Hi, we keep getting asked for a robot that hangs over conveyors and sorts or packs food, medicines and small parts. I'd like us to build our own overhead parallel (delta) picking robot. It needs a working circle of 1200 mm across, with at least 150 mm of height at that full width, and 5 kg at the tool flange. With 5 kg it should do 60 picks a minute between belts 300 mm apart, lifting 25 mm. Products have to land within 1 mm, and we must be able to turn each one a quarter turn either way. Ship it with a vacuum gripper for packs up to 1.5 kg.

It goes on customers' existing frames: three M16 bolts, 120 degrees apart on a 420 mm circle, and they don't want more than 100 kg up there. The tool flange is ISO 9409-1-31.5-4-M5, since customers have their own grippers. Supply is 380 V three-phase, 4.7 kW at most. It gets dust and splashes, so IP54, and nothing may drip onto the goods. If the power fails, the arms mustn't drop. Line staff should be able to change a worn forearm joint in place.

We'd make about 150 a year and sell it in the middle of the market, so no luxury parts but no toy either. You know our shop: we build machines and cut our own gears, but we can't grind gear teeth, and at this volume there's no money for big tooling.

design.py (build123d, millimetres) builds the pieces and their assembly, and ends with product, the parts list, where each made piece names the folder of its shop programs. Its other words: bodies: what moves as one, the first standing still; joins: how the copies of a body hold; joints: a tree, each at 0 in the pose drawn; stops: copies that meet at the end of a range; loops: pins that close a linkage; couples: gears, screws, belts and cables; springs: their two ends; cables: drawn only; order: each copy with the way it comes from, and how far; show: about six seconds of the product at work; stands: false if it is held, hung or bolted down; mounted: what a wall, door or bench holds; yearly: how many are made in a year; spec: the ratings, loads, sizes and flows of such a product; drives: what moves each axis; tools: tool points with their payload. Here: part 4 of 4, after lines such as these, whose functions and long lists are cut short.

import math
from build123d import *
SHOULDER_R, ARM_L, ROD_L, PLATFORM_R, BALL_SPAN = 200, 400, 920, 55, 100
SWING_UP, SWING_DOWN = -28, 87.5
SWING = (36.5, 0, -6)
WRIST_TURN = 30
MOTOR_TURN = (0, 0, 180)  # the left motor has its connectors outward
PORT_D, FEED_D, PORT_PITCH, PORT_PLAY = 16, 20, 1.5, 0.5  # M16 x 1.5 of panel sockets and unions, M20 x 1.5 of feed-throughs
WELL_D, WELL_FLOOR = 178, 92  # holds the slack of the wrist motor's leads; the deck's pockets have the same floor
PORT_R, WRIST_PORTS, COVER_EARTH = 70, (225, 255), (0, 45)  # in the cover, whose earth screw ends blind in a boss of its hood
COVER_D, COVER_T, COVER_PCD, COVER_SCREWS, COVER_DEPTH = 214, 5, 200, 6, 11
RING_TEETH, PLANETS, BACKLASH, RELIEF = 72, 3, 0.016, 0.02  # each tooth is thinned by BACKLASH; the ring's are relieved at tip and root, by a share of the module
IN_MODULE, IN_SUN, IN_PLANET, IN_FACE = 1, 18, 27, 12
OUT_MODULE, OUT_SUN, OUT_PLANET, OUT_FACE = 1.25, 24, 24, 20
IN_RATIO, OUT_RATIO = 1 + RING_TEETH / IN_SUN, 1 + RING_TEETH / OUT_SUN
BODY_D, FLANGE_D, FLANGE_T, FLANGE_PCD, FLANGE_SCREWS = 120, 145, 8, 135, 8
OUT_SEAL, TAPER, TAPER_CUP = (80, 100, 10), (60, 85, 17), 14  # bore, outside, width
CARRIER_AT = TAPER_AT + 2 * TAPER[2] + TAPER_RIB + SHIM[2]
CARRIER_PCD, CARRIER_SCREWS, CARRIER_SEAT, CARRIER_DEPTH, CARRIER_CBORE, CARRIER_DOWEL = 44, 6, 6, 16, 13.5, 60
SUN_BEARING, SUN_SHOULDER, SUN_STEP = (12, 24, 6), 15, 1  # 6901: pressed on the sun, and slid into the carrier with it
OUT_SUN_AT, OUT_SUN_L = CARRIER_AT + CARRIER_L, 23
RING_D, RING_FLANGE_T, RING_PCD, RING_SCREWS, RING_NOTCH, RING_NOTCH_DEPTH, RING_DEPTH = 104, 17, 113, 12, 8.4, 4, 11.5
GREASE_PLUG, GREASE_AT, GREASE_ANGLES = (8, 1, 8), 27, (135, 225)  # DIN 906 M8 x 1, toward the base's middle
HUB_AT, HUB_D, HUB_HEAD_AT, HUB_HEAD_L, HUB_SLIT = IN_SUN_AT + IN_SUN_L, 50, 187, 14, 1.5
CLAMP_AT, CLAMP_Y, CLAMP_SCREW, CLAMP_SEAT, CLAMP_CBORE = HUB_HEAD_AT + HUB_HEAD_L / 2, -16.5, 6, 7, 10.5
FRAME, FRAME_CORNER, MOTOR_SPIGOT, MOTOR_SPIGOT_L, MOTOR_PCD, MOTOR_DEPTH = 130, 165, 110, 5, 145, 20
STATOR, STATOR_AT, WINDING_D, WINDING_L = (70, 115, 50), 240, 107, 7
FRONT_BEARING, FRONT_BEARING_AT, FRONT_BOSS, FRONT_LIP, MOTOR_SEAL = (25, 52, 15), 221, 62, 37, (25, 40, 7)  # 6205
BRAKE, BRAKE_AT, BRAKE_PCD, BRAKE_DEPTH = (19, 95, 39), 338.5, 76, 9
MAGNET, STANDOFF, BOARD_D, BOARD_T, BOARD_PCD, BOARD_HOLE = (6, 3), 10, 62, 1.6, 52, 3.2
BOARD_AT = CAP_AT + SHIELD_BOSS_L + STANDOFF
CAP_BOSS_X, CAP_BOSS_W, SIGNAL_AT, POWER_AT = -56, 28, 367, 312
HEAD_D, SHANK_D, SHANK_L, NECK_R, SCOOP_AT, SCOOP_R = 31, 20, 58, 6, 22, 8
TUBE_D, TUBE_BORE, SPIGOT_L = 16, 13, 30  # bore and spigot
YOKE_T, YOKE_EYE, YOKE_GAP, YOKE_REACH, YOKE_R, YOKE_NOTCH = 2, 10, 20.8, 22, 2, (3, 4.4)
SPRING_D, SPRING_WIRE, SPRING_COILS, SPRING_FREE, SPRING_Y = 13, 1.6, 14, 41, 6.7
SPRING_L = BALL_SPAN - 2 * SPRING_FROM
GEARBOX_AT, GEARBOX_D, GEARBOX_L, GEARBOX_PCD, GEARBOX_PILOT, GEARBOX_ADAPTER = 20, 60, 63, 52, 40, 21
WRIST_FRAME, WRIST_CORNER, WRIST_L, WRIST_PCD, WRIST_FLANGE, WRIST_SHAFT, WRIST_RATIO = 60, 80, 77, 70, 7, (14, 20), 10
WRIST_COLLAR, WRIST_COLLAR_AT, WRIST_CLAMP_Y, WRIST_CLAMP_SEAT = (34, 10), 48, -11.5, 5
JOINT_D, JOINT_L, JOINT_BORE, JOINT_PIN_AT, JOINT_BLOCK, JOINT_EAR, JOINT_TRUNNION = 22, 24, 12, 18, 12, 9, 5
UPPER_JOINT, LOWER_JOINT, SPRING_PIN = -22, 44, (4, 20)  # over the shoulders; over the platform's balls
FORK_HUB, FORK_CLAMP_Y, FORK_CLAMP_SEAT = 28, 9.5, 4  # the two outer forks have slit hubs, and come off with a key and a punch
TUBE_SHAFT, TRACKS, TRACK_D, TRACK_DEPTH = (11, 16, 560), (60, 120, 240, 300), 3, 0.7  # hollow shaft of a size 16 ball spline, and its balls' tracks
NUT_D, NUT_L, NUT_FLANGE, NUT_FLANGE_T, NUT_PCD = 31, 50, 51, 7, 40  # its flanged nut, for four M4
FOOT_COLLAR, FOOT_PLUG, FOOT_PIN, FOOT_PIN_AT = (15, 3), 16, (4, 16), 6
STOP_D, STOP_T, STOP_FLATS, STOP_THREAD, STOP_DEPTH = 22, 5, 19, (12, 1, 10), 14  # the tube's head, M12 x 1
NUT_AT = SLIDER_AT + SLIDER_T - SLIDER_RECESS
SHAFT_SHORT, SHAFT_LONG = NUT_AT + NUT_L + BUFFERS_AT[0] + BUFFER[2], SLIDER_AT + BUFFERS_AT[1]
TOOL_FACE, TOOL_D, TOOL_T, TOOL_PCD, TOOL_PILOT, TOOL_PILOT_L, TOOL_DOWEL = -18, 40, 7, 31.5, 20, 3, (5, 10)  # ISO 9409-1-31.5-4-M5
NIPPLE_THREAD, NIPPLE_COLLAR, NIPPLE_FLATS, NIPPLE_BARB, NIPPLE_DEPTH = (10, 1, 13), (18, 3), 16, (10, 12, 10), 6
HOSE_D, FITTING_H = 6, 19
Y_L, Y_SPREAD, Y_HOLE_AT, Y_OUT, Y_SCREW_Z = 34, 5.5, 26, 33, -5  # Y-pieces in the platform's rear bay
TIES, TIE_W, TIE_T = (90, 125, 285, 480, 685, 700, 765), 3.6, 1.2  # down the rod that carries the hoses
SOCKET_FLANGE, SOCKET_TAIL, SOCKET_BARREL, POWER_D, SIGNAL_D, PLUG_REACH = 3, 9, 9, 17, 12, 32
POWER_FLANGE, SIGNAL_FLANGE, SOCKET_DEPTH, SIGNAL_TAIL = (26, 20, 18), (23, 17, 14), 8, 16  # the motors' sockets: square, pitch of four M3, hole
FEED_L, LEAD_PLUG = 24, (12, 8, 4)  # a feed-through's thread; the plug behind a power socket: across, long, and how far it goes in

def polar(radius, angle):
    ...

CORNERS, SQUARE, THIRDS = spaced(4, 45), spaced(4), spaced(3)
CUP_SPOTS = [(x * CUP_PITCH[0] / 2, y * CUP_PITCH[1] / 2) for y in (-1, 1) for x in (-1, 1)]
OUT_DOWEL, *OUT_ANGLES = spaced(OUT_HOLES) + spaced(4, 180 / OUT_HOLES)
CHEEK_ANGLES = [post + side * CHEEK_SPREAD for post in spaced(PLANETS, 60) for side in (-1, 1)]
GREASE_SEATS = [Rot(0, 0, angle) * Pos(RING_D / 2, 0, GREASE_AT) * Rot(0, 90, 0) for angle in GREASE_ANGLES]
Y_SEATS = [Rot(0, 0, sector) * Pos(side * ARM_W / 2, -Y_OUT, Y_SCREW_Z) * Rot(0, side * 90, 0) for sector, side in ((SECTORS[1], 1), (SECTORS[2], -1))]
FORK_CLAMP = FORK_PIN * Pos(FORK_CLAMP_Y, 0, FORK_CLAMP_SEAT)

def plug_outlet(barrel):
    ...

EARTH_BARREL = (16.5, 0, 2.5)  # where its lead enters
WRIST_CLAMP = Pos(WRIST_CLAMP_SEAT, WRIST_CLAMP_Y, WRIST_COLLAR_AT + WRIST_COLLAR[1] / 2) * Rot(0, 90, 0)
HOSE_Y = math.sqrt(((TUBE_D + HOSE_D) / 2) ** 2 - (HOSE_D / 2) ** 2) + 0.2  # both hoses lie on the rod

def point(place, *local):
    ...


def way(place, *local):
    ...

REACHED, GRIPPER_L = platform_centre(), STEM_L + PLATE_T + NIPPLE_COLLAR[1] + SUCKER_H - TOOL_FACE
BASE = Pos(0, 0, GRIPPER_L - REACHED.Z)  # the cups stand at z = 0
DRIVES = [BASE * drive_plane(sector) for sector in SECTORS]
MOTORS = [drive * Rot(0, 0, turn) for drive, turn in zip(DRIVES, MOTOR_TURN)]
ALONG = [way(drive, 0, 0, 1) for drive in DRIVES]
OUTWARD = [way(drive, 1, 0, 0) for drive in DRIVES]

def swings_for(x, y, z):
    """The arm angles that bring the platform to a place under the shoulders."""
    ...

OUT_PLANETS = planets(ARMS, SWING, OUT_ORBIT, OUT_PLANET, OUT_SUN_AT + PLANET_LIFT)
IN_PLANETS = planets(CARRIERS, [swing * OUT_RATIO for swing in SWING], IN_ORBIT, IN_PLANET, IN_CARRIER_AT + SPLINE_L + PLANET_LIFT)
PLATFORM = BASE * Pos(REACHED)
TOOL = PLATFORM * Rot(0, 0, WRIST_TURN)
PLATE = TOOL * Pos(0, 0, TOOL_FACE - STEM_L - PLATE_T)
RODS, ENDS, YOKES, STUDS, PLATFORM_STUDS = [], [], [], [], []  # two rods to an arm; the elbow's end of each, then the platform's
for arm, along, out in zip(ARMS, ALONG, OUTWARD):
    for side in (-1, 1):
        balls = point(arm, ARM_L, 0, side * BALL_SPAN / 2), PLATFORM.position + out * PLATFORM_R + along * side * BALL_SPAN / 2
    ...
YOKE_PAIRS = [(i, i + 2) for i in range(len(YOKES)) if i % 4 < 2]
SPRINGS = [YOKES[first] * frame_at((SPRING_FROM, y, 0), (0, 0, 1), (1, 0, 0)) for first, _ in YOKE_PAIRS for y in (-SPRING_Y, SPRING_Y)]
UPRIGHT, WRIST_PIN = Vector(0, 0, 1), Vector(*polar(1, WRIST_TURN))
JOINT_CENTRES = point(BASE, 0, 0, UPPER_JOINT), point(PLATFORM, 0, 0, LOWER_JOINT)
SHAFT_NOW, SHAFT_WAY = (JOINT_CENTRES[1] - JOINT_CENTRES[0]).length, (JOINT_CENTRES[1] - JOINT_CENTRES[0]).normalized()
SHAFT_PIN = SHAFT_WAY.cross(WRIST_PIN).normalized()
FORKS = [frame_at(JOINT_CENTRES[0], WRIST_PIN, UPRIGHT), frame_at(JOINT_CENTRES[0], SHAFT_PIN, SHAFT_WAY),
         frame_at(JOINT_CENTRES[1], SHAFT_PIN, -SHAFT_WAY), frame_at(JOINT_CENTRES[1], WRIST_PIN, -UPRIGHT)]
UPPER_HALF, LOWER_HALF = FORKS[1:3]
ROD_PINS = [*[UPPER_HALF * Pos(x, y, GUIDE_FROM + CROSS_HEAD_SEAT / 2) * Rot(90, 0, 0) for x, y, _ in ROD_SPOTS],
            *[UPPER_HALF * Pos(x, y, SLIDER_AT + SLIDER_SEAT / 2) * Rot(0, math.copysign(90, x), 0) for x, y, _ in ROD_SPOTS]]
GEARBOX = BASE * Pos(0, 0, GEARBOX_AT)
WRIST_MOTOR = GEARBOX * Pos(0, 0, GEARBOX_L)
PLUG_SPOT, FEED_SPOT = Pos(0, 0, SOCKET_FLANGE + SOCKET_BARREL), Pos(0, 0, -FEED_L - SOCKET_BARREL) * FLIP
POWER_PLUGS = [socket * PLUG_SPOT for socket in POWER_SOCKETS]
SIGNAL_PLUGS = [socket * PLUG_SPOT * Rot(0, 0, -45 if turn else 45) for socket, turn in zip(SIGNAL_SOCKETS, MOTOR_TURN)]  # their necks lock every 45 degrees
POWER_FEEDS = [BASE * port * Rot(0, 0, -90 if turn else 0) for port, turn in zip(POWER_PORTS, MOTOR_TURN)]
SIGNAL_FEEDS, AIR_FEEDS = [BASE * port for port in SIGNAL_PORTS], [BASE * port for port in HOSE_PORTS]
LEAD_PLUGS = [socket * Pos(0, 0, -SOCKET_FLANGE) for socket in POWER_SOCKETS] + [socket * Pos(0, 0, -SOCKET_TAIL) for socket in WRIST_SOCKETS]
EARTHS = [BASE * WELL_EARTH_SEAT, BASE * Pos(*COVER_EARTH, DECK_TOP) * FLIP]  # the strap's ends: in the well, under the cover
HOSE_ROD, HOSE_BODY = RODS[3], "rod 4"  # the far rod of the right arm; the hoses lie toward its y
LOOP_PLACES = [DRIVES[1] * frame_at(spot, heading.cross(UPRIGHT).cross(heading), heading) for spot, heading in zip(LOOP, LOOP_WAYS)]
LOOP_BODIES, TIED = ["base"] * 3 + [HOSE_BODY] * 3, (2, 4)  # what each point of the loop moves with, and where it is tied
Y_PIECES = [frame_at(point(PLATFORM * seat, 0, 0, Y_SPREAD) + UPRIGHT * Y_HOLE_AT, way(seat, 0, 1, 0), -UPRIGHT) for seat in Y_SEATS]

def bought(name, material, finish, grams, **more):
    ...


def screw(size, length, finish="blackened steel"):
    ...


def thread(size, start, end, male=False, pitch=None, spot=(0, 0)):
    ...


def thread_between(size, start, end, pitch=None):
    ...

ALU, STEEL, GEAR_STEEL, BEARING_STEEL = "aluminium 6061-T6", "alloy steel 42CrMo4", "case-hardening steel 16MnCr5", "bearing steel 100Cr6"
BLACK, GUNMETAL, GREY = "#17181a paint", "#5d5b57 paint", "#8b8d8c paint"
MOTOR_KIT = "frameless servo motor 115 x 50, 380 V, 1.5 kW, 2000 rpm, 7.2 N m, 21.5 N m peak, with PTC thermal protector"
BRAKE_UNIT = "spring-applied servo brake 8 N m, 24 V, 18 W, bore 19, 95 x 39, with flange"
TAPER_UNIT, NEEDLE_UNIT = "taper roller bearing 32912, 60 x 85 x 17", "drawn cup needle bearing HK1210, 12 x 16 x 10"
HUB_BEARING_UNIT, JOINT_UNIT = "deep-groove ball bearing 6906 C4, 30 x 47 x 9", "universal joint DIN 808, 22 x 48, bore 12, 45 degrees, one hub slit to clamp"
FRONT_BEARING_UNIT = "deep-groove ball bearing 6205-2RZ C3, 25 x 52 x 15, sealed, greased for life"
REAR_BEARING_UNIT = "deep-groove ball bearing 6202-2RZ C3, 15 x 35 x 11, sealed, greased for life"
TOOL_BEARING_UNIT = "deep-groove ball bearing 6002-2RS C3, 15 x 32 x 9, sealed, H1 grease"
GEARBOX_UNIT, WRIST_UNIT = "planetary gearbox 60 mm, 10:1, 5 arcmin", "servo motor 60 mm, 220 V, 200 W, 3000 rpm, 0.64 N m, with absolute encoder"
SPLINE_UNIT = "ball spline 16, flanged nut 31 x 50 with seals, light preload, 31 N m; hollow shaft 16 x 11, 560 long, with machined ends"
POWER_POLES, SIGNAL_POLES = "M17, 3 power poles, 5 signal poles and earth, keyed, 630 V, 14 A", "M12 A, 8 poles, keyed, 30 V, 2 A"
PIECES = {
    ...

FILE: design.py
    **{name: bought(f"angled cable plug {SIGNAL_POLES}", "brass", "black plastic", 23, threads=[thread(SIGNAL_D, 0, -8, pitch=1)]) for name in ("Encoder plug", "Base encoder plug")},
    "Lead plug": bought("keyed insert for an M17 socket, with crimp contacts, 630 V, 14 A", "PBT", "black plastic", 2),
    "Encoder lead plug": bought("polarised crimp housing, 8 poles at 1.25 mm, 50 V, 1 A", "pa66", "white plastic", 0.5),
    "Socket nut": bought("hex lock nut M20x1.5, 24 across flats, 3 high", "brass", "nickel", 5, threads=[thread(FEED_D, 0, 3, pitch=PORT_PITCH)]),
    "Earth washer": bought("serrated lock washer DIN 6798 A, M5", "spring steel", "zinc steel", 0.3),
    "Grease plug": bought("taper screw plug DIN906 M8x1, steel, hexagon socket 4", "steel", "blackened steel", 2.3,
                          threads=[thread(GREASE_PLUG[0], 0, -GREASE_PLUG[2], True, GREASE_PLUG[1])]),
    **{f"{stage} thrust washer": bought("hardened thrust washer 12 x 24 x 1", BEARING_STEEL, "ground steel", 2.6) for stage in ("Output", "Input")},
    "Air bulkhead": bought("push-in bulkhead union, 6 mm tube, M16x1.5", "brass", "nickel", 30, threads=[thread(PORT_D, 0, -2 * SOCKET_TAIL, True, PORT_PITCH)]),
    "Lock nut": bought("hex lock nut M16x1.5, 19 across flats, 2.8 high", "brass", "nickel", 3.1, threads=[thread(PORT_D, 0, 2.8, pitch=PORT_PITCH)]),
    "Drain tube": bought("stainless steel tube 10 x 1, 35 long", "stainless steel", "stainless steel", 7.8),
    "Earth tag": bought("crimp ring terminal M5, 1.5-2.5 mm2", "copper", "tin", 0.9),
    "Main earth tag": bought("bare ring terminal 6 mm2, M5", "copper, tinned", "tin", 2.2),
    "Output seal": bought("rotary shaft seal 80 x 100 x 10, type A, nbr", "rubber", "black rubber", 62.2),
    "Hub seal": bought("rotary shaft seal 35 x 52 x 7, type A, nbr", "rubber", "black rubber", 17.9),
    "Motor seal": bought("rotary shaft seal 25 x 40 x 7, type A, nbr", "rubber", "black rubber", 11.8),
    "Preload shim": bought("shim ring 60 x 75 x 0.5, steel, DIN 988", "steel", "bright steel", 6.2),
    "Taper bearing cup": bought(TAPER_UNIT, BEARING_STEEL, "ground steel", 75),
    "Taper bearing cone": bought(TAPER_UNIT, BEARING_STEEL, "ground steel", 205),
    **{f"{stage} needle cup": bought(NEEDLE_UNIT, "case-hardened sheet steel", "bright steel", 2.5) for stage in ("Output", "Input")},
    **{f"{stage} needles": bought(NEEDLE_UNIT, BEARING_STEEL, "bright steel", 2.1) for stage in ("Output", "Input")},
    **{f"Sun bearing {part} ring": {"bought": "BEARING 6901"} for part in ("outer", "inner")},
    "Front bearing outer ring": bought(FRONT_BEARING_UNIT, BEARING_STEEL, "ground steel", 90),
    "Front bearing inner ring": bought(FRONT_BEARING_UNIT, BEARING_STEEL, "ground steel", 40),
    "Rear bearing outer ring": bought(REAR_BEARING_UNIT, BEARING_STEEL, "ground steel", 32),
    "Rear bearing inner ring": bought(REAR_BEARING_UNIT, BEARING_STEEL, "ground steel", 13),
    "Tool bearing outer ring": bought(TOOL_BEARING_UNIT, BEARING_STEEL, "ground steel", 21),
    "Tool bearing inner ring": bought(TOOL_BEARING_UNIT, BEARING_STEEL, "ground steel", 9),
    "Hub bearing outer ring": bought(HUB_BEARING_UNIT, BEARING_STEEL, "ground steel", 32),
    "Hub bearing inner ring": bought(HUB_BEARING_UNIT, BEARING_STEEL, "ground steel", 17),
    "Bore circlip": bought("bore circlip DIN 472 47 x 1.75, groove 49.5 x 1.85", "spring steel", "blackened steel", 6.5, flexible=True),
    "Hub circlip": bought("shaft circlip DIN 471 30 x 1.5, groove 28.6 x 1.6", "spring steel", "blackened steel", 3.2, flexible=True),

    "Tool circlip": bought("shaft circlip DIN 471 15 x 1, groove 14.3 x 1.1", "spring steel", "blackened steel", 0.7, flexible=True),
    "Stator": bought(MOTOR_KIT, "laminated silicon steel", "steel", 2450),
    "Stator windings": bought(MOTOR_KIT, "copper, potted", "copper", 400),
    "Rotor": bought(MOTOR_KIT, "steel ring with neodymium magnets", "nickel", 910),
    "Brake body": bought(BRAKE_UNIT, "mild steel S235", "zinc steel", 1150),
    "Brake plate": bought(BRAKE_UNIT, "mild steel S235", "blackened steel", 235),
    "Brake disc": bought(BRAKE_UNIT, "steel hub, disc with linings", "black plastic", 95),
    "Brake key": bought("parallel key DIN6885 A 6 x 6 x 14, steel C45", "steel C45", "bright steel", 3.6),
    "Wave washer": bought("wave spring washer for bearing 6202, 34.6 x 29 x 0.4, 3 high when free, 60 N at 1.7", "spring steel", "bright steel", 0.9, flexible=True),
    "Encoder magnet": bought("neodymium disc magnet 6 x 3, magnetised across its diameter", "neodymium", "nickel", 0.6),
    "Standoff": bought("male-female hexagon standoff M3 x 10 + 6, 5.5 across flats, brass", "brass", "brass", 2.2, threads=[thread(3, -0.75, -6, True), thread(3, STANDOFF, STANDOFF - 6)]),
    "Carbon rod": bought("carbon fibre tube 16 x 13, roll-wrapped, 804 long", "carbon fibre", "#2a2c2e plastic", 85),
    "Spline nut": bought(SPLINE_UNIT, BEARING_STEEL, "ground steel", 230),
    "Spline shaft": bought(SPLINE_UNIT, "hardened shaft steel", "ground steel", 445,
                           threads=[thread(STOP_THREAD[0], TUBE_SHAFT[2], TUBE_SHAFT[2] - STOP_DEPTH, pitch=STOP_THREAD[1])]),
    "Yoke bush": bought("flanged plain bush 4 x 5.5 x 4, flange 9.5, plastic", "filled pa6 with solid lubricant", "dark grey plastic", 0.1),
    "Wrist gearbox housing": bought(GEARBOX_UNIT, "steel", BLACK, 700, threads=[
        *[thread(5, 0, 12, spot=polar(GEARBOX_PCD / 2, a)) for a in CORNERS], *[thread(4, GEARBOX_L, GEARBOX_L - 12, spot=polar(WRIST_PCD / 2, a)) for a in CORNERS]]),
    "Wrist gearbox output": bought(GEARBOX_UNIT, "steel", "steel", 100),
    "Wrist gearbox input": bought(GEARBOX_UNIT, "steel", "steel", 90, threads=[
        thread_between(4, point(WRIST_CLAMP, 0, 0, -WRIST_CLAMP_SEAT - HUB_SLIT / 2), point(WRIST_CLAMP, 0, 0, -WRIST_COLLAR[0] / 2))]),
    "Wrist motor stator": bought(WRIST_UNIT, "aluminium, steel and copper", BLACK, 755),
    "Wrist motor rotor": bought(WRIST_UNIT, "steel with neodymium magnets", "steel", 95),
    "Joint fork": bought(JOINT_UNIT, "steel", "steel", 32),
    "Clamp fork": bought(JOINT_UNIT, "steel", "steel", 46, threads=[
        thread_between(4, point(FORK_CLAMP, 0, 0, -FORK_CLAMP_SEAT - HUB_SLIT / 2), point(FORK_CLAMP, 0, 0, -FORK_HUB / 2))]),
    "Joint cross": bought(JOINT_UNIT, "steel", "steel", 12),
    **{name: bought(f"slotted spring pin ISO 8752 {size} x {length}, heavy duty, 11.24 kN", "spring steel", "blackened steel", grams)
       for name, (size, length), grams in (("Spring pin", SPRING_PIN, 1.2), ("Rod pin", SPRING_PIN, 1.2), ("Foot pin", FOOT_PIN, 1))},
    "Suction cup": bought("suction cup 36 mm, food-grade silicone, for a 10 mm nipple, 45 N at -0.6 bar", "silicone", "#aab0b4 plastic", 10),
    "Push-in fitting": bought("push-in pneumatic fitting M5, 6 mm tube, straight, 10 bar", "brass", "nickel", 11, threads=[thread(5, 0, -4, True)]),
    "Y-piece": bought("push-in Y connector, 6 mm tube", "PBT", "grey plastic", 5),
    "Cable tie": bought("cable tie 3.6 x 140, nylon, 180 N", "pa66", "black plastic", 0.7, flexible=True),
    "Bundle tie": bought("cable tie 3.6 x 140, nylon, 180 N", "pa66", "black plastic", 0.7, flexible=True),
    "Carrier dowel": {"bought": "ISO2338 6x12"}, "Arm dowel": {"bought": "ISO2338 6x20"}, "Ring dowel": {"bought": "ISO2338 5x12"},
    "Thrust pin": bought("hardened dowel pin 4 m6 x 10, steel, ISO 8734", "hardened steel", "ground steel", 1),
    "Tool dowel": bought("half-length grooved pin ISO 8745 5 x 10", "stainless steel", "stainless steel", 1.5),
    "Yoke pin": bought("centre-grooved pin ISO 8742 4 x 30", "stainless steel", "stainless steel", 2.9),
    "Access plug": {"bought": "ISO4026 M10x10", "finish": "blackened steel"}, "Cup nut": {"bought": "ISO4035 M10x1"},
    "Stator screw": {"bought": "ISO4026 M5x10", "finish": "blackened steel"}, "Main earth screw": screw(5, 12, "zinc steel"), "Fork screw": screw(4, 12), "Spline nut screw": screw(4, 16),
    "Cheek screw": screw(5, 12), "Power socket screw": screw(3, 10), "Encoder socket screw": screw(3, 10),
    "Cover screw": screw(4, 12), "Earth screw": screw(5, 10, "zinc steel"), "Flange screw": screw(5, 25, "zinc steel"), "Carrier screw": screw(8, 20),
    "Ring screw": screw(4, 30), "Input housing screw": screw(6, 25, "zinc steel"), "Clamp screw": screw(CLAMP_SCREW, 20), "Adapter screw": screw(5, 25),
    "Motor screw": screw(8, 30), "Tie screw": screw(5, 120), "Brake screw": screw(4, 40), "Board screw": screw(3, 6), "Cap screw": screw(4, 16),
    "Arm screw": screw(6, 30, "zinc steel"), "Gearbox screw": screw(5, 20), "Wrist motor screw": screw(4, 16),
    "Wrist clamp screw": screw(4, 12), "Y-piece screw": screw(3, 20, "stainless steel"), "Stem screw": screw(5, 12, "stainless steel"), "Plate screw": screw(5, 16, "stainless steel"),
}

# Copies in one drive, where there are more than one
PER_DRIVE = {"Flange screw": FLANGE_SCREWS, "Taper bearing cup": 2, "Taper bearing cone": 2, "Carrier screw": CARRIER_SCREWS, "Output planet pin": PLANETS,
             "Output planet": PLANETS, "Output needle cup": 2 * PLANETS, "Output needles": 2 * PLANETS, "Input planet pin": PLANETS, "Input planet": PLANETS,
             "Input needle cup": PLANETS, "Input needles": PLANETS, "Ring screw": RING_SCREWS, "Input housing screw": 4, "Adapter screw": 4, "Motor screw": 4,
             "Tie screw": 4, "Brake screw": 3, "Standoff": 3, "Board screw": 3, "Cap screw": 4, "Arm screw": len(OUT_ANGLES), "Ball stud": 2,
             "Output thrust washer": 2 * PLANETS, "Input thrust washer": PLANETS, "Cheek screw": len(CHEEK_ANGLES), "Grease plug": len(GREASE_ANGLES),
             "Power socket screw": 4, "Encoder socket screw": 4}


def nth(name, i, each=1):
    """The i-th lot of a piece's copies."""
    return [f"{name}-{i * each + j + 1}" for j in range(each)]


def of(k, *names):
    return [copy for name in names for copy in nth(name, k, PER_DRIVE.get(name, 1))]


def pairs(how, firsts, seconds):
    """Joins each of the first copies to its share of the second."""
    return [[first, seconds[i * len(seconds) // len(firsts)], how] for i, first in enumerate(firsts)]


def hinge(name, on, moves, place, axis, **more):
    return {"name": name, "type": "hinge", "on": on, "moves": moves, "at": place, "axis": axis, **more}


def put(names, side=None, travel=None, **more):
    return {"put": names, **({"from": side, "travel": travel} if travel else {}), **more}


def group(name, *steps):
    return {"group": name, "steps": list(steps)}


def cable(diameter, finish, *stations):
    return {"d": diameter, "finish": finish, "through": [[body, point(place, *spot), way(place, *heading).normalized()] for body, place, spot, heading in stations]}


def lean(spot, along):
    """How far an arm's rods lean sideways, with the platform at that place."""
    return math.degrees(math.asin(Vector(spot).dot(along) / ROD_L))


def yoke_swing(diameter):
    """How far a yoke swings from square until its tongue lies on the rod."""
    return math.degrees(math.acos(diameter / math.hypot(2 * YOKE_REACH, YOKE_EYE)) - math.atan2(YOKE_EYE, 2 * YOKE_REACH))


bodies, joins, joints, loops, couples, drives, springs, order = {"base": ["Base-1"]}, [], [], [], [], [], [], [put(["Base-1"])]
order += [put(nth("Base socket O-ring", 0, 6), UPRIGHT, 100), put(nth("Base power socket", 0, 3) + nth("Base encoder socket", 0, 3) + nth("Air bulkhead", 0, 2), UPRIGHT, 100),
          put(nth("Socket nut", 0, 6) + nth("Lock nut", 0, 2), -UPRIGHT, 50), put(nth("Drain tube", 0, 6), -UPRIGHT, 50)]
stops = [{"joint": "telescope", "at": length - SHAFT_NOW, "between": pair} for length, pair in ((SHAFT_SHORT, ["Spline nut-1", "Buffer-1"]), (SHAFT_LONG, ["Slider-1", "Buffer-2"]))]

for k, (drive, motor, t) in enumerate(zip(DRIVES, MOTORS, ALONG)):
    n = k + 1
    arm, carrier, rotor, shoulder = f"arm {n}", f"input carrier {n}", f"rotor {n}", f"shoulder {n}"
    one = lambda name: f"{name}-{n}"
    bodies[arm] = of(k, "Upper arm", "Arm dowel", "Arm screw", "Ball stud", "Output shaft", "Taper bearing cone", "Preload shim", "Output carrier", "Carrier dowel",
                     "Carrier screw", "Output planet pin", "Output needles", "Sun bearing outer ring", "Output thrust washer", "Carrier cheek", "Cheek screw", "Pressure ring")
    bodies[carrier] = of(k, "Output sun", "Thrust pin", "Input carrier", "Sun bearing inner ring", "Input planet pin", "Input needles", "Input thrust washer")
    bodies[rotor] = of(k, "Motor shaft", "Rotor", "Front bearing inner ring", "Rear bearing inner ring", "Brake disc", "Brake key", "Magnet holder", "Encoder magnet",
                       "Clamp hub", "Clamp screw", "Input sun", "Hub bearing inner ring", "Hub circlip")
    for how, first, second in (
            ("press", "Taper bearing cup", "Bearing housing"), ("press", "Output seal", "Bearing housing"), ("press", "Taper bearing cone", "Output shaft"),
            ("press", "Carrier dowel", "Output shaft"), ("press", "Arm dowel", "Output shaft"), ("press", "Output planet pin", "Output carrier"),
            ("press", "Thrust pin", "Output sun"), ("press", "Sun bearing inner ring", "Output sun"), ("press", "Output sun", "Input carrier"),
            ("press", "Input planet pin", "Input carrier"), ("press", "Output needle cup", "Output planet"), ("press", "Input needle cup", "Input planet"),
            ("press", "Hub bearing outer ring", "Input housing"), ("press", "Hub seal", "Input housing"), ("press", "Hub bearing inner ring", "Clamp hub"),
            ("press", "Input sun", "Clamp hub"), ("clamp", "Clamp hub", "Motor shaft"), ("press", "Stator", "Motor housing"), ("glue", "Rotor", "Motor shaft"),
            ("press", "Motor seal", "Motor flange"), ("press", "Front bearing outer ring", "Motor flange"), ("press", "Front bearing inner ring", "Motor shaft"),
            ("press", "Rear bearing inner ring", "Motor shaft"), ("glue", "Magnet holder", "Motor shaft"), ("glue", "Encoder magnet", "Magnet holder"),
            ("snap", "Bore circlip", "Input housing"), ("snap", "Hub circlip", "Clamp hub"), ("press", "Ring dowel", "Bearing housing"), ("press", "Lead plug", "Motor power socket")):
        joins += pairs(how, of(k, first), of(k, second))
    joints += [hinge(shoulder, "base", arm, point(drive, 0, 0, CARRIER_AT - TAPER[2]), t, range=[SWING_UP - SWING[k], SWING_DOWN - SWING[k]]),
               hinge(carrier, "base", carrier, point(drive, 0, 0, OUT_SUN_AT - SUN_STEP - SUN_BEARING[2] / 2), t),
               hinge(rotor, "base", rotor, point(drive, 0, 0, FRONT_BEARING_AT + FRONT_BEARING[2] / 2), t)]
    for stage, holder, joint, annulus, places, teeth, face, cups in (("Output", arm, shoulder, "Output ring", OUT_PLANETS, OUT_PLANET, OUT_FACE, 2),
                                                                     ("Input", carrier, carrier, "Ring gear", IN_PLANETS, IN_PLANET, IN_FACE, 1)):
        for i in range(k * PLANETS, n * PLANETS):
            name = f"{stage.lower()} planet {i + 1}"
            bodies[name] = nth(f"{stage} planet", i) + nth(f"{stage} needle cup", i, cups)
            joints.append(hinge(name, holder, name, point(places[i], 0, 0, face / 2), t))
            couples.append({"follows": name, "drive": joint, "ratio": -RING_TEETH / teeth, "between": [f"{stage} planet-{i + 1}", one(annulus)], "planet": True})
            order.append(group(name, put(nth(f"{stage} planet", i)), *[
                put([cup, rollers], t * (1 if j else -1), 2 * face) for j, (cup, rollers) in enumerate(zip(nth(f"{stage} needle cup", i, cups), nth(f"{stage} needles", i, cups)))]))
    couples += [{"follows": carrier, "drive": shoulder, "ratio": OUT_RATIO, "between": [one("Output sun"), of(k, "Output planet")[0]], "planet": True},
                {"follows": rotor, "drive": carrier, "ratio": IN_RATIO, "between": [one("Input sun"), of(k, "Input planet")[0]], "planet": True}]
    drives.append({"joint": shoulder, "by": [one("Stator"), one("Rotor")], "rated": 135, "peak": 400, "speed": 600, "brake": True})
    on_t, off_t = lambda *names, far=150: put(of(k, *names), t, far), lambda *names, far=150: put(of(k, *names), -t, far)
    cups, cones, side = of(k, "Taper bearing cup"), of(k, "Taper bearing cone"), way(motor, -1, 0, 0)
    washers = of(k, "Output thrust washer")
    order += [
        # A sleeve on its inner ring presses the sun's bearing on. The finished stage is lowered by hand, and turned until its teeth drop in.
        group(f"first stage {n}", put(of(k, "Input carrier")), off_t("Output sun"), on_t("Thrust pin"), on_t("Input thrust washer"),
              *[put([f"@input planet {i + 1}"], t, 50) for i in range(k * PLANETS, n * PLANETS)], on_t("Input planet pin"),
              off_t("Sun bearing outer ring", "Sun bearing inner ring")),
        group(f"hub {n}", put(of(k, "Clamp hub")), off_t("Input sun"), put(of(k, "Clamp screw"), OUTWARD[k], 50)),
        group(f"input side {n}", put(of(k, "Input housing")), on_t("Hub bearing outer ring", "Hub bearing inner ring"), on_t("Bore circlip"), on_t("Hub seal"),
              put([f"@hub {n}"], t, 150), off_t("Hub circlip")),
        group(f"ring gear {n}", put(of(k, "Ring gear")), *[put([plug], way(drive * seat, 0, 0, 1), 30) for plug, seat in zip(of(k, "Grease plug"), GREASE_SEATS)]),
        group(f"reducer {n}", put(of(k, "Bearing housing")), put([cups[0], cones[0]], -t, 100), put([cups[1], cones[1]], t, 100), off_t("Output seal"),
              off_t("Output shaft"), on_t("Preload shim"), on_t("Carrier dowel"), on_t("Output carrier"), on_t("Carrier screw"),
              on_t("Output planet pin"), put(washers[::2], t, 50), *[put([f"@output planet {i + 1}"], t, 50) for i in range(k * PLANETS, n * PLANETS)],
              put(washers[1::2], t, 50), on_t("Carrier cheek"), on_t("Cheek screw"), on_t("Ring dowel"), on_t("Output ring"), put([f"@ring gear {n}"], t, 150), on_t("Ring screw"),
              put([f"@first stage {n}"], t, 150), put([f"@input side {n}"], t, 150), on_t("Input housing screw"), off_t("Arm dowel")),
        group(f"rotor {n}", put(of(k, "Motor shaft")), off_t("Rotor"), off_t("Front bearing outer ring", "Front bearing inner ring"),
              put(of(k, "Brake key"), way(motor, 0, 1, 0), 50), on_t("Magnet holder"), on_t("Encoder magnet")),
        group(f"rear end {n}", put(of(k, "Rear shield")), off_t("Wave washer"), off_t("Rear bearing outer ring", "Rear bearing inner ring"),
              off_t("Brake body", "Brake plate", "Brake disc"), off_t("Brake screw"), on_t("Cap O-ring")),
        group(f"stator {n}", put(of(k, "Motor housing")), off_t("Stator", "Stator windings"), put(of(k, "Stator screw"), side, 50)),
        group(f"power socket {n}", put(of(k, "Motor power socket")), put(of(k, "Lead plug"), -side, 20)),
        group(f"cap {n}", put(of(k, "Encoder cap")), put(of(k, "Motor encoder socket"), side, 50), put(of(k, "Encoder socket screw"), side, 50)),
        # The brake's leads go out through the power socket's hole before the rear end goes on, and 24 V on them frees the disc to find its key.
        # A sleeve through the rear shield's bore presses the rear bearing's inner ring on. All leads are crimped and plugged outside, and their slack is pushed back in.
        # The cap's lead is plugged into the board before the cap goes on.
        group(f"motor {n}", put(of(k, "Motor flange")), put([f"@rotor {n}"], t, 200), off_t("Motor seal"), put([f"@stator {n}"], t, 200), put([f"@rear end {n}"], t, 150),
              on_t("Tie screw"), put([f"@power socket {n}"], side, 50), put(of(k, "Power socket screw"), side, 50),
              on_t("Standoff"), on_t("Encoder board"), on_t("Board screw"), put([f"@cap {n}"], t, 150), on_t("Cap screw")),
        group(f"arm {n}", put(of(k, "Upper arm")), *[put([stud], t * end, 50) for stud, end in zip(of(k, "Ball stud"), (-1, 1))]),
        put([f"@reducer {n}"], t, 300), on_t("Flange screw", far=250), on_t("Motor adapter"), on_t("Adapter screw"), put([f"@motor {n}"], t, 150), on_t("Motor screw"),
        put(of(k, "Access plug"), OUTWARD[k], 50), put([f"@arm {n}"], -t, 150), off_t("Pressure ring"), off_t("Arm screw"),
        put(of(k, "Power plug", "Encoder plug"), side, 30)]

# Wrist: gearbox, two universal joints in phase, and the telescope between them
# The work envelope is 1200 mm across from 730 to 910 mm under the shoulders, and narrows to 600 mm at 1110. It takes the telescope from 664 to 1086 mm
# and the joints to 42 degrees. The controller keeps the platform in it: the shoulders' ranges are coupled by that limit, also in jogging.
# Beyond it the telescope has 20 mm upward and 25 mm downward before it meets a rubber buffer.
# The ball spline is its only guide, and carries the torque on rolling balls. Rods and shaft together wind up 0.7 to 1.1 degrees at the rated 6 N m.
# No joint of it is bonded: the outer forks are clamped and pinned, and nut, head and buffers come off with a key and a spanner.
bodies |= {
    "wrist rotor": ["Wrist motor rotor-1", "Wrist gearbox input-1", "Wrist clamp screw-1"],
    "wrist output": ["Wrist gearbox output-1", "Clamp fork-1", "Fork screw-1", "Spring pin-1"],
    "upper cross": ["Joint cross-1"],
    "lower cross": ["Joint cross-2"],
    "upper shaft": ["Joint fork-1", "Spring pin-2", "Cross head-1", "Slider-1", "Spline nut-1", *nth("Guide rod", 0, 2), *nth("Rod pin", 0, 4), *nth("Spline nut screw", 0, 4)],
    "lower shaft": ["Joint fork-2", "Spring pin-3", "Tube foot-1", "Foot pin-1", "Spline shaft-1", "Tube head-1", *nth("Buffer", 0, 2)],
    "platform": ["Platform-1", *nth("Ball stud", 1, 6), *nth("Tool bearing outer ring", 0, 2), *nth("Y-piece", 0, 2), *nth("Y-piece screw", 0, 2)],
    "tool": ["Tool shaft-1", "Tool circlip-1", "Tool dowel-1", "Tool stem-1", "Cup plate-1", "Clamp fork-2", "Fork screw-2", "Spring pin-4", *nth("Tool bearing inner ring", 0, 2),
             *[copy for name in ("Stem screw", "Plate screw", "Cup stem", "Cup nut", "Push-in fitting", "Suction cup") for copy in nth(name, 0, 4)]]}
joins += [["Wrist motor rotor-1", "Wrist gearbox input-1", "clamp"], ["Tool dowel-1", "Tool shaft-1", "press"], ["Tool circlip-1", "Tool shaft-1", "snap"],
          *pairs("press", nth("Spring pin", 0, 4), ["Clamp fork-1", *nth("Joint fork", 0, 2), "Clamp fork-2"]),
          *pairs("press", nth("Joint fork", 0, 2), ["Cross head-1", "Tube foot-1"]), *pairs("clamp", nth("Clamp fork", 0, 2), ["Wrist gearbox output-1", "Tool shaft-1"]),
          *pairs("press", 2 * nth("Guide rod", 0, 2), ["Cross head-1", "Slider-1"]), *pairs("press", nth("Rod pin", 0, 4), ["Cross head-1", "Slider-1"]),
          *pairs("press", nth("Rod pin", 0, 4), 2 * nth("Guide rod", 0, 2)),
          *pairs("press", ["Tube foot-1", "Foot pin-1", *nth("Buffer", 0, 2)], ["Spline shaft-1"]),
          *pairs("press", ["Lead plug-4", "Encoder lead plug-1"], ["Wrist power socket-1", "Wrist encoder socket-1"]),
          *pairs("press", nth("Drain tube", 0, 6), ["Base-1"]),
          *pairs("press", nth("Tool bearing outer ring", 0, 2), ["Platform-1"]), *pairs("press", nth("Tool bearing inner ring", 0, 2), ["Tool shaft-1"]),
          *pairs("press", nth("Suction cup", 0, 4), nth("Cup stem", 0, 4))]
joints += [
    hinge("wrist", "base", "wrist output", point(GEARBOX, 0, 0, 10), UPRIGHT, range=[-360 - WRIST_TURN, 360 - WRIST_TURN]),
    hinge("wrist rotor", "base", "wrist rotor", point(WRIST_MOTOR, 0, 0, 10), UPRIGHT),
    hinge("upper cross", "wrist output", "upper cross", JOINT_CENTRES[0], WRIST_PIN),
    hinge("upper shaft", "upper cross", "upper shaft", JOINT_CENTRES[0], SHAFT_PIN),
    {"name": "telescope", "type": "slide", "on": "upper shaft", "moves": "lower shaft", "at": point(UPPER_HALF, 0, 0, NUT_AT + NUT_L / 2), "axis": SHAFT_WAY,
     "range": [SHAFT_SHORT - SHAFT_NOW, SHAFT_LONG - SHAFT_NOW]},
    hinge("lower cross", "lower shaft", "lower cross", JOINT_CENTRES[1], SHAFT_PIN)]
couples.append({"follows": "wrist rotor", "drive": "wrist", "ratio": WRIST_RATIO, "between": ["Wrist gearbox input-1", "Wrist gearbox output-1"], "unit": True})
drives.append({"joint": "wrist", "by": ["Wrist motor stator-1", "Wrist motor rotor-1"], "rated": 6, "peak": 18, "speed": 1800})
above, below, pin_way = lambda names, far=200: put(names, UPRIGHT, far), lambda names, far=200: put(names, -UPRIGHT, far), lambda i: put(nth("Spring pin", i), way(FORKS[i], 1, 0, 0), 30)
rod_pins = lambda end: [put(nth("Rod pin", i), way(ROD_PINS[i], 0, 0, 1), 30) for i in (2 * end, 2 * end + 1)]
fork_screw = lambda i: put(nth("Fork screw", i), way(FORKS[3 * i], 1, 0, 0), 30)
order += [
    group("wrist drive", put(["Wrist gearbox housing-1", "Wrist gearbox output-1", "Wrist gearbox input-1"]), above(["Wrist motor stator-1", "Wrist motor rotor-1"]),
          above(nth("Wrist motor screw", 0, 4)), put(["Wrist clamp screw-1"], way(WRIST_CLAMP, 0, 0, 1), 50)),
    # The wrist motor's leads and the earth strap are long enough to be connected with the cover held 120 mm over the well.
    group("cover", put(["Base cover-1"]), above(nth("Wrist socket O-ring", 0, 2)), above(["Wrist power socket-1", "Wrist encoder socket-1"]), below(nth("Lock nut", 1, 2)),
          below(["Cover O-ring-1"]), below(["Earth tag-2"]), below(["Earth washer-2"]), below(["Earth screw-2"]), below(["Lead plug-4", "Encoder lead plug-1"])),
    above(["@wrist drive"]), below(nth("Gearbox screw", 0, 4)),
    above(["Earth tag-1", "Main earth tag-1"]), above(["Earth washer-1", "Earth washer-3"]), above(["Earth screw-1", "Main earth screw-1"]),
    above(["@cover"]), above(nth("Cover screw", 0, COVER_SCREWS)), below(nth("Base power plug", 0, 3) + nth("Base encoder plug", 0, 3), 30),
    group("ball spline", put(["Spline shaft-1", "Spline nut-1"]), put(["Tube foot-1"], SHAFT_WAY, 50), put(["Foot pin-1"], SHAFT_PIN, 30), put(["Buffer-1"], SHAFT_WAY, 50)),
    # Cross head and slider go on the rods hot, in a jig that keeps them in line. The upper buffer and the head come in sideways between the rods.
    group("telescope", put(["Cross head-1"]), put(nth("Guide rod", 0, 2), SHAFT_WAY, 50), *rod_pins(0), put(["Slider-1"], SHAFT_WAY, 50), *rod_pins(1),
          put(["Clamp fork-1", "Joint cross-1", "Joint fork-1"], -SHAFT_WAY, 50), pin_way(1), put(["@ball spline"], SHAFT_WAY, TUBE_SHAFT[2]), put(nth("Spline nut screw", 0, 4), SHAFT_WAY, 60),
          *[put([name], path=[-SHAFT_WAY * 20, way(UPPER_HALF, 0, 50, 0)]) for name in ("Buffer-2", "Tube head-1")],
          put(["Joint fork-2", "Joint cross-2", "Clamp fork-2"], SHAFT_WAY, 50), pin_way(2)),
    group("platform", put(["Platform-1"]), below(["Tool bearing outer ring-1", "Tool bearing inner ring-1"]), below(["Tool shaft-1"]),
          above(["Tool bearing outer ring-2", "Tool bearing inner ring-2"]), above(["Tool circlip-1"]), below(["Tool dowel-1"]),
          *[step for i, seat in enumerate(Y_SEATS) for step in (above(nth("Y-piece", i)), put(nth("Y-piece screw", i), way(seat, 0, 0, 1), 50))],
          *[put(nth("Ball stud", len(STUDS) + i), way(stud, 0, 0, 1), 50) for i, stud in enumerate(PLATFORM_STUDS)]),
    below(["@telescope"]), pin_way(0), fork_screw(0), below(["@platform"]), pin_way(3), fork_screw(1)]

# Forearms: each rod hangs between two balls, and carries a pivoting spring yoke at each end
# The controller holds the force in a rod under 350 N, which allows 19 m/s2 with 5 kg at the envelope's rim, and more with less.
for r, rod in enumerate(RODS):
    name, t = f"rod {r + 1}", ALONG[r // 2]
    bodies[name] = nth("Carbon rod", r) + nth("Socket", r, 2) + nth("Socket cup", r, 2) + nth("Yoke pin", r, 2)
    joints.append({"name": f"elbow {r + 1}", "type": "ball", "on": f"arm {r // 2 + 1}", "moves": name, "at": point(rod), "axis": t})
    foot = point(rod, 0, 0, ROD_L)
    if r:
        loops.append({"between": [name, "platform"], "type": "ball", "at": foot})
    else:
        joints.append({"name": "platform", "type": "ball", "on": name, "moves": "platform", "at": foot, "axis": t})
    for i in (2 * r, 2 * r + 1):
        yoke, end, pivot = f"yoke {i + 1}", ENDS[i], way(YOKES[i], 0, 1, 0)
        bodies[yoke] = nth("Spring yoke", i) + nth("Yoke bush", i, 2)
        normal = t.cross(way(rod, 0, 0, 1)).normalized()
        toward_tube = round(way(YOKES[i], 1, 0, 0).cross(way(end, 0, 0, 1)).normalized().dot(normal))
        ends = [toward_tube * yoke_swing(TUBE_D) - lean(REACHED, t), -toward_tube * yoke_swing(SHANK_D) - lean(REACHED, t)]
        joints.append(hinge(yoke, name, yoke, point(YOKES[i]), normal, range=sorted(ends)))
        stops += [{"joint": yoke, "at": angle, "between": [f"Spring yoke-{i + 1}", other]} for angle, other in zip(ends, (f"Carbon rod-{r + 1}", f"Socket-{i + 1}"))]
        joins += [*pairs("glue", nth("Socket", i), nth("Carbon rod", r)), *pairs("press", nth("Socket cup", i) + nth("Yoke pin", i), nth("Socket", i)),
                  *pairs("press", nth("Yoke bush", i, 2), nth("Spring yoke", i))]
        order += [group(yoke, put(nth("Spring yoke", i)), *[put([bush], pivot * side, YOKE_GAP / 3) for bush, side in zip(nth("Yoke bush", i, 2), (1, -1))]),
                  group(f"rod end {i + 1}", put(nth("Socket", i)), put(nth("Socket cup", i), way(end, 1, 0, 0), 30), put([f"@{yoke}"], way(end, 1, 0, 0), 50),
                        put(nth("Yoke pin", i), pivot, 50))]
    order += [group(name, put(nth("Carbon rod", r)), *[put([f"@rod end {i + 1}"], way(ENDS[i], 0, 0, -1), 50) for i in (2 * r, 2 * r + 1)]),
              put([f"@{name}"], way(rod, -1, 0, 0), 20)]
for i, place in enumerate(SPRINGS):
    first, second = [f"yoke {j + 1}" for j in YOKE_PAIRS[i // 2]]
    springs.append({"copy": f"Tension spring-{i + 1}", "from": [first, point(place)], "to": [second, point(place, 0, 0, SPRING_L)]})
    order.append(put(nth("Tension spring", i), path=[way(place, SPRING_D, 0, 0), way(place, 0, (-2 if i % 2 else 2) * YOKE_GAP, 0)]))
joints.append(hinge("tool", "platform", "tool", point(PLATFORM), UPRIGHT))
loops += [{"between": ["lower cross", "tool"], "at": JOINT_CENTRES[1] + WRIST_PIN * side * (JOINT_BLOCK + JOINT_D) / 4, "axis": WRIST_PIN} for side in (-1, 1)]
bodies[HOSE_BODY] += nth("Cable tie", 0, len(TIES))
for i, station in enumerate(TIED):
    bodies[LOOP_BODIES[station]] += nth("Bundle tie", i)
joins += pairs("tie", nth("Cable tie", 0, len(TIES)), ["Carbon rod-4"])
order += [
    group("cup plate", put(["Cup plate-1"]), below(nth("Cup stem", 0, 4)), above(nth("Cup nut", 0, 4)), above(nth("Push-in fitting", 0, 4)), below(nth("Suction cup", 0, 4))),
    below(["Tool stem-1"]), *[put(nth("Stem screw", i), path=[-UPRIGHT * 20, way(TOOL, *polar(TOOL_D, angle))]) for i, angle in enumerate(SQUARE)],
    below(["@cup plate"]), below(nth("Plate screw", 0, 4)),
    put(nth("Cable tie", 0, len(TIES)) + nth("Bundle tie", 0, 2), in_place="tied")]

# Supply, all from the cabinet, which is left out:
#   380 V three-phase, 4.7 kW -> isolator, 16 A breaker and filter -> three servo drives, 4 A rated and 12 A peak each -> base power sockets 1 to 3
#     -> 4 x 0.75 mm2 -> the shoulder stators
#   220 V -> a 6 A breaker -> one servo drive, 1.6 A rated and 4.8 A peak -> the wrist power socket -> 4 x 0.5 mm2 -> the wrist motor
#   24 V, 5 A, fused -> the drives' brake outputs, 0.75 A each -> a 0.34 mm2 pair in each power cable -> the three brakes
#   Each stator's thermal protector -> a second pair in its power cable -> the drive, which stops on heat
#   Earth -> a 6 mm2 lead of its own -> the main earth tag on the base, whichever plug is out; the earth screw in the well -> a 2.5 mm2 strap -> the cover's;
#     and a core in each power cable -> the earth contact of each socket, which is bonded to its shell -> the bare seat on that motor's housing
#   5 V, 0.1 A, and a 3.6 V cell at each drive -> the base and wrist encoder sockets -> three twisted pairs, with RS-485 -> the encoders,
#     which go on counting turns on 20 uA from the cell
#   The stop buttons and door switches work a safety relay: the drives stop on their path, then lose their torque, and the brakes drop.
#     In a power cut each drive shorts its motor's phases, which brakes beside the spring brake.
#   Two ejectors with their valves and vacuum switches -> the air bulkheads -> two 6 mm hoses -> two cups each
cables = []


def around(place, radius, angle, z, sense):
    """A station of a lead that runs round an axis."""
    return "base", place, (*polar(radius, angle), z), polar(sense, angle + 90)


def motor_lead(diameter, finish, motor, start, heading, radius, side, rise):
    """Out and back in the gap round the brake, which leaves 100 mm to draw out through the socket's hole."""
    out, back, plug = POWER_AT - 10 + rise, POWER_AT + 2 + rise, SOCKET_FLANGE + LEAD_PLUG[1] - LEAD_PLUG[2] - FRAME / 2
    loop = [around(motor, radius, 180 + side * angle, z, side * sense) for angle, z, sense in ((35, out, 1), (60, out, 1), (85, out, 1), (85, back, -1), (50, back, -1), (14, back, -1))]
    loop.insert(3, ("base", motor, (*polar(radius, 180 + side * 92), (out + back) / 2), (0, 0, 1)))
    return cable(diameter, finish, ("base", motor, start, heading), *loop, ("base", motor, (plug, 2 * (radius - 51.5) * side, back - 2), (-1, 0, 0)))

for k, (drive, motor) in enumerate(zip(DRIVES, MOTORS)):
    outward = bool(MOTOR_TURN[k])
    power = [((93, -12, 215), (0, -0.4, -1)), ((35, -64, 170), (-1, -0.1, -0.2))] if outward else []
    signal = [((78, -58, 290), (-0.1, -0.3, -1)), ((20, -72, 250), (-1, 0, -0.2)), ((-110, -66, 232), (-1, 0.1, -0.3))] if outward else [((-105, -52, 280), (-0.4, -0.1, -1))]
    for diameter, barrel, plug, route, feed in ((9, POWER_D, POWER_PLUGS[k], power, POWER_FEEDS[k]), (6, SIGNAL_D, SIGNAL_PLUGS[k], signal, SIGNAL_FEEDS[k])):
        cables.append(cable(diameter, "black rubber", ("base", plug, plug_outlet(barrel), (1, 0, 0)), *[("base", drive, *station) for station in route],
                            ("base", feed * FEED_SPOT, plug_outlet(barrel), (-1, 0, 0))))
    leads = STATOR_AT + STATOR[2] + WINDING_L
    cables += [motor_lead(diameter, finish, motor, (*polar(radius, 195), leads), (0, 0, 1), radius, 1, rise) for diameter, finish, radius, rise in (
        (1.8, "brown plastic", 49.5, 0), (1.8, "black plastic", 51.5, 0), (1.8, "grey plastic", 53.5, 0), (1, "white plastic", 50.5, 2), (1, "white plastic", 52.5, 2))]
    cables += [motor_lead(1.2, finish, motor, (*polar(BRAKE[1] / 2, 170), POWER_AT - 8), polar(1, 115), radius, -1, 2) for finish, radius in (("red plastic", 50.5), ("blue plastic", 52.5))]
    cables.append(cable(3, "grey plastic", ("base", motor, (-BOARD_D / 2, 0, BOARD_AT - 2), (-1, 0.6, 0)),  # a loop over the board lets the cap lie beside the motor
                        *[around(motor, radius, angle, BOARD_AT + z, -1) for radius, angle, z in ((36, 150, 0), (34, 100, 7), (28, 20, 8), (24, -70, 8))],
                        ("base", motor, (-26, -4, SIGNAL_AT + 3), (-1, 0.5, -0.2)), ("base", motor, (CAP_BOSS_X + SIGNAL_TAIL, 0, SIGNAL_AT), (-1, 0, 0))))
cables.append(cable(3, "#9ab52c plastic", ("base", EARTHS[0], EARTH_BARREL, (1, 0, 0)),
                    *[around(BASE, 80, angle, WELL_FLOOR + z, 1) for angle, z in ((-20, 16), (25, 20))], ("base", EARTHS[1], EARTH_BARREL, (-1, 0, 0))))
for plug, angle, diameter, finish, sense in zip(LEAD_PLUGS[3:], WRIST_PORTS, (5, 4), ("orange plastic", "green plastic"), (1, -1)):  # they go opposite ways round the well
    end = angle - 90 if sense > 0 else angle - 450
    cables.append(cable(diameter, finish, ("base", BASE, (WRIST_FRAME / 2, -8 * sense, WELL_FLOOR + 8), (1, 0, 0)),
                        *[around(BASE, PORT_R, end * share, WELL_FLOOR + 7, sense) for share in (0.25, 0.55, 0.85)], ("base", plug, (0, 0, LEAD_PLUG[2] - LEAD_PLUG[1]), (0, 0, 1))))
# Each cup's hose bows out under the platform. Half a turn winds 182, 164, 147 and 133 mm of them round the stem; they are 200, 195, 170 and 190 long.
CUP_BOWS = [[((74, -6, -34), (0.2, -0.9, 0.2))], [((66, 36, -58), (1, -0.3, -0.1)), ((76, -14, -44), (-0.8, -0.8, 0.6))],
            [((-18, 80, -40), (-0.4, 1, 0.2)), ((-56, 84, -33), (-0.5, -0.7, 0.2))], [((40, 70, -46), (0.2, 0.9, 0.7)), ((16, 80, -22), (-0.9, -0.5, 0.1))]]
for side, feed, y_piece, spots in zip((1, -1), AIR_FEEDS, Y_PIECES, ((0, 1), (2, 3))):
    x = side * HOSE_D / 2
    hang = [(body, place, (-x, 0, z), (0, 0, 1)) for i, (body, place) in enumerate(zip(LOOP_BODIES, LOOP_PLACES)) for z in ((-10, 10) if i in TIED else (0,))]
    turn = [(HOSE_BODY, HOSE_ROD, spot, heading) for spot, heading in (((x - 30, -42, TIES[1] - 10), (0, 0.2, -1)), ((x - 28, -2, TIES[0] - 35), (0.3, 1, 0)))]
    rod = [(HOSE_BODY, HOSE_ROD, (x, HOSE_Y, z), (0, 0, 1)) for z in (TIES[0], TIES[-1])]
    cables.append(cable(HOSE_D, "white plastic", ("base", feed, (0, 0, -2 * SOCKET_TAIL), (0, 0, -1)), *hang, *turn, *rod,
                        ("platform", PLATFORM, (37, 98, 108 - 2 * x), (-1, 0.1, -0.3)),  # slack for the rod's lean, too little to reach the telescopic shaft
                        ("platform", y_piece, (0, 0, -20), (0, 0, 1)), ("platform", y_piece, (0, 0, 0), (0, 0, 1))))
    for branch, spot in zip((-1, 1), spots):
        cables.append(cable(HOSE_D, "white plastic", ("platform", y_piece, (branch * Y_SPREAD, 0, Y_L), (0, 0, 1)), *[("platform", PLATFORM, *station) for station in CUP_BOWS[spot]],
                            ("tool", PLATE, (*CUP_SPOTS[spot], NIPPLE_THREAD[2] + FITTING_H), (0, 0, -1))))


def move_to(x, y, z, turn, seconds):
    """The springs keep each yoke in line with the balls as the rods lean sideways."""
    swings = {f"shoulder {k + 1}": swing - SWING[k] for k, swing in enumerate(swings_for(x, y, z))}
    yokes = {f"yoke {i + 1}": lean((x, y, z), ALONG[i // 4]) - lean(REACHED, ALONG[i // 4]) for i in range(len(YOKES))}
    return {"move": {**swings, **yokes, "wrist": turn}, "seconds": seconds}


PICK, PLACE, LOW, HIGH = (-330, 20), (330, 20), REACHED.Z + 5, REACHED.Z + 55

product = {
    "name": "Delta picking robot, 1200 mm, four axes",
    "yearly": 150,
    "pieces": PIECES,
    "bodies": bodies,
    "joins": joins,
    "joints": joints,
    "stops": stops,
    "loops": loops,
    "couples": couples,
    "springs": springs,
    "drives": drives,
    "tools": [{"on": "Tool shaft-1", "at": point(TOOL, 0, 0, TOOL_FACE), "payload_kg": 5}],
    "cables": cables,
    "order": order,
    "show": [move_to(*PICK, HIGH, 0, 0.8), move_to(*PICK, LOW, 0, 0.5), move_to(*PICK, HIGH, 0, 0.5), move_to(0, 0, HIGH, 45, 0.5), move_to(*PLACE, HIGH, 90, 0.5),
             move_to(*PLACE, LOW, 90, 0.5), move_to(*PLACE, HIGH, 90, 0.5), move_to(0, -250, HIGH, -45, 0.6), move_to(0, 0, HIGH, -20, 0.5), move_to(*REACHED, 0, 0.6)],
    "stands": False,
    "mounted": ["Base-1"],
    "spec": {"grams": 84000, "volts": 380, "watts": 4700, "ip": 54, "mates": [["Tool shaft-1", "PCD 31.5"]]},
}
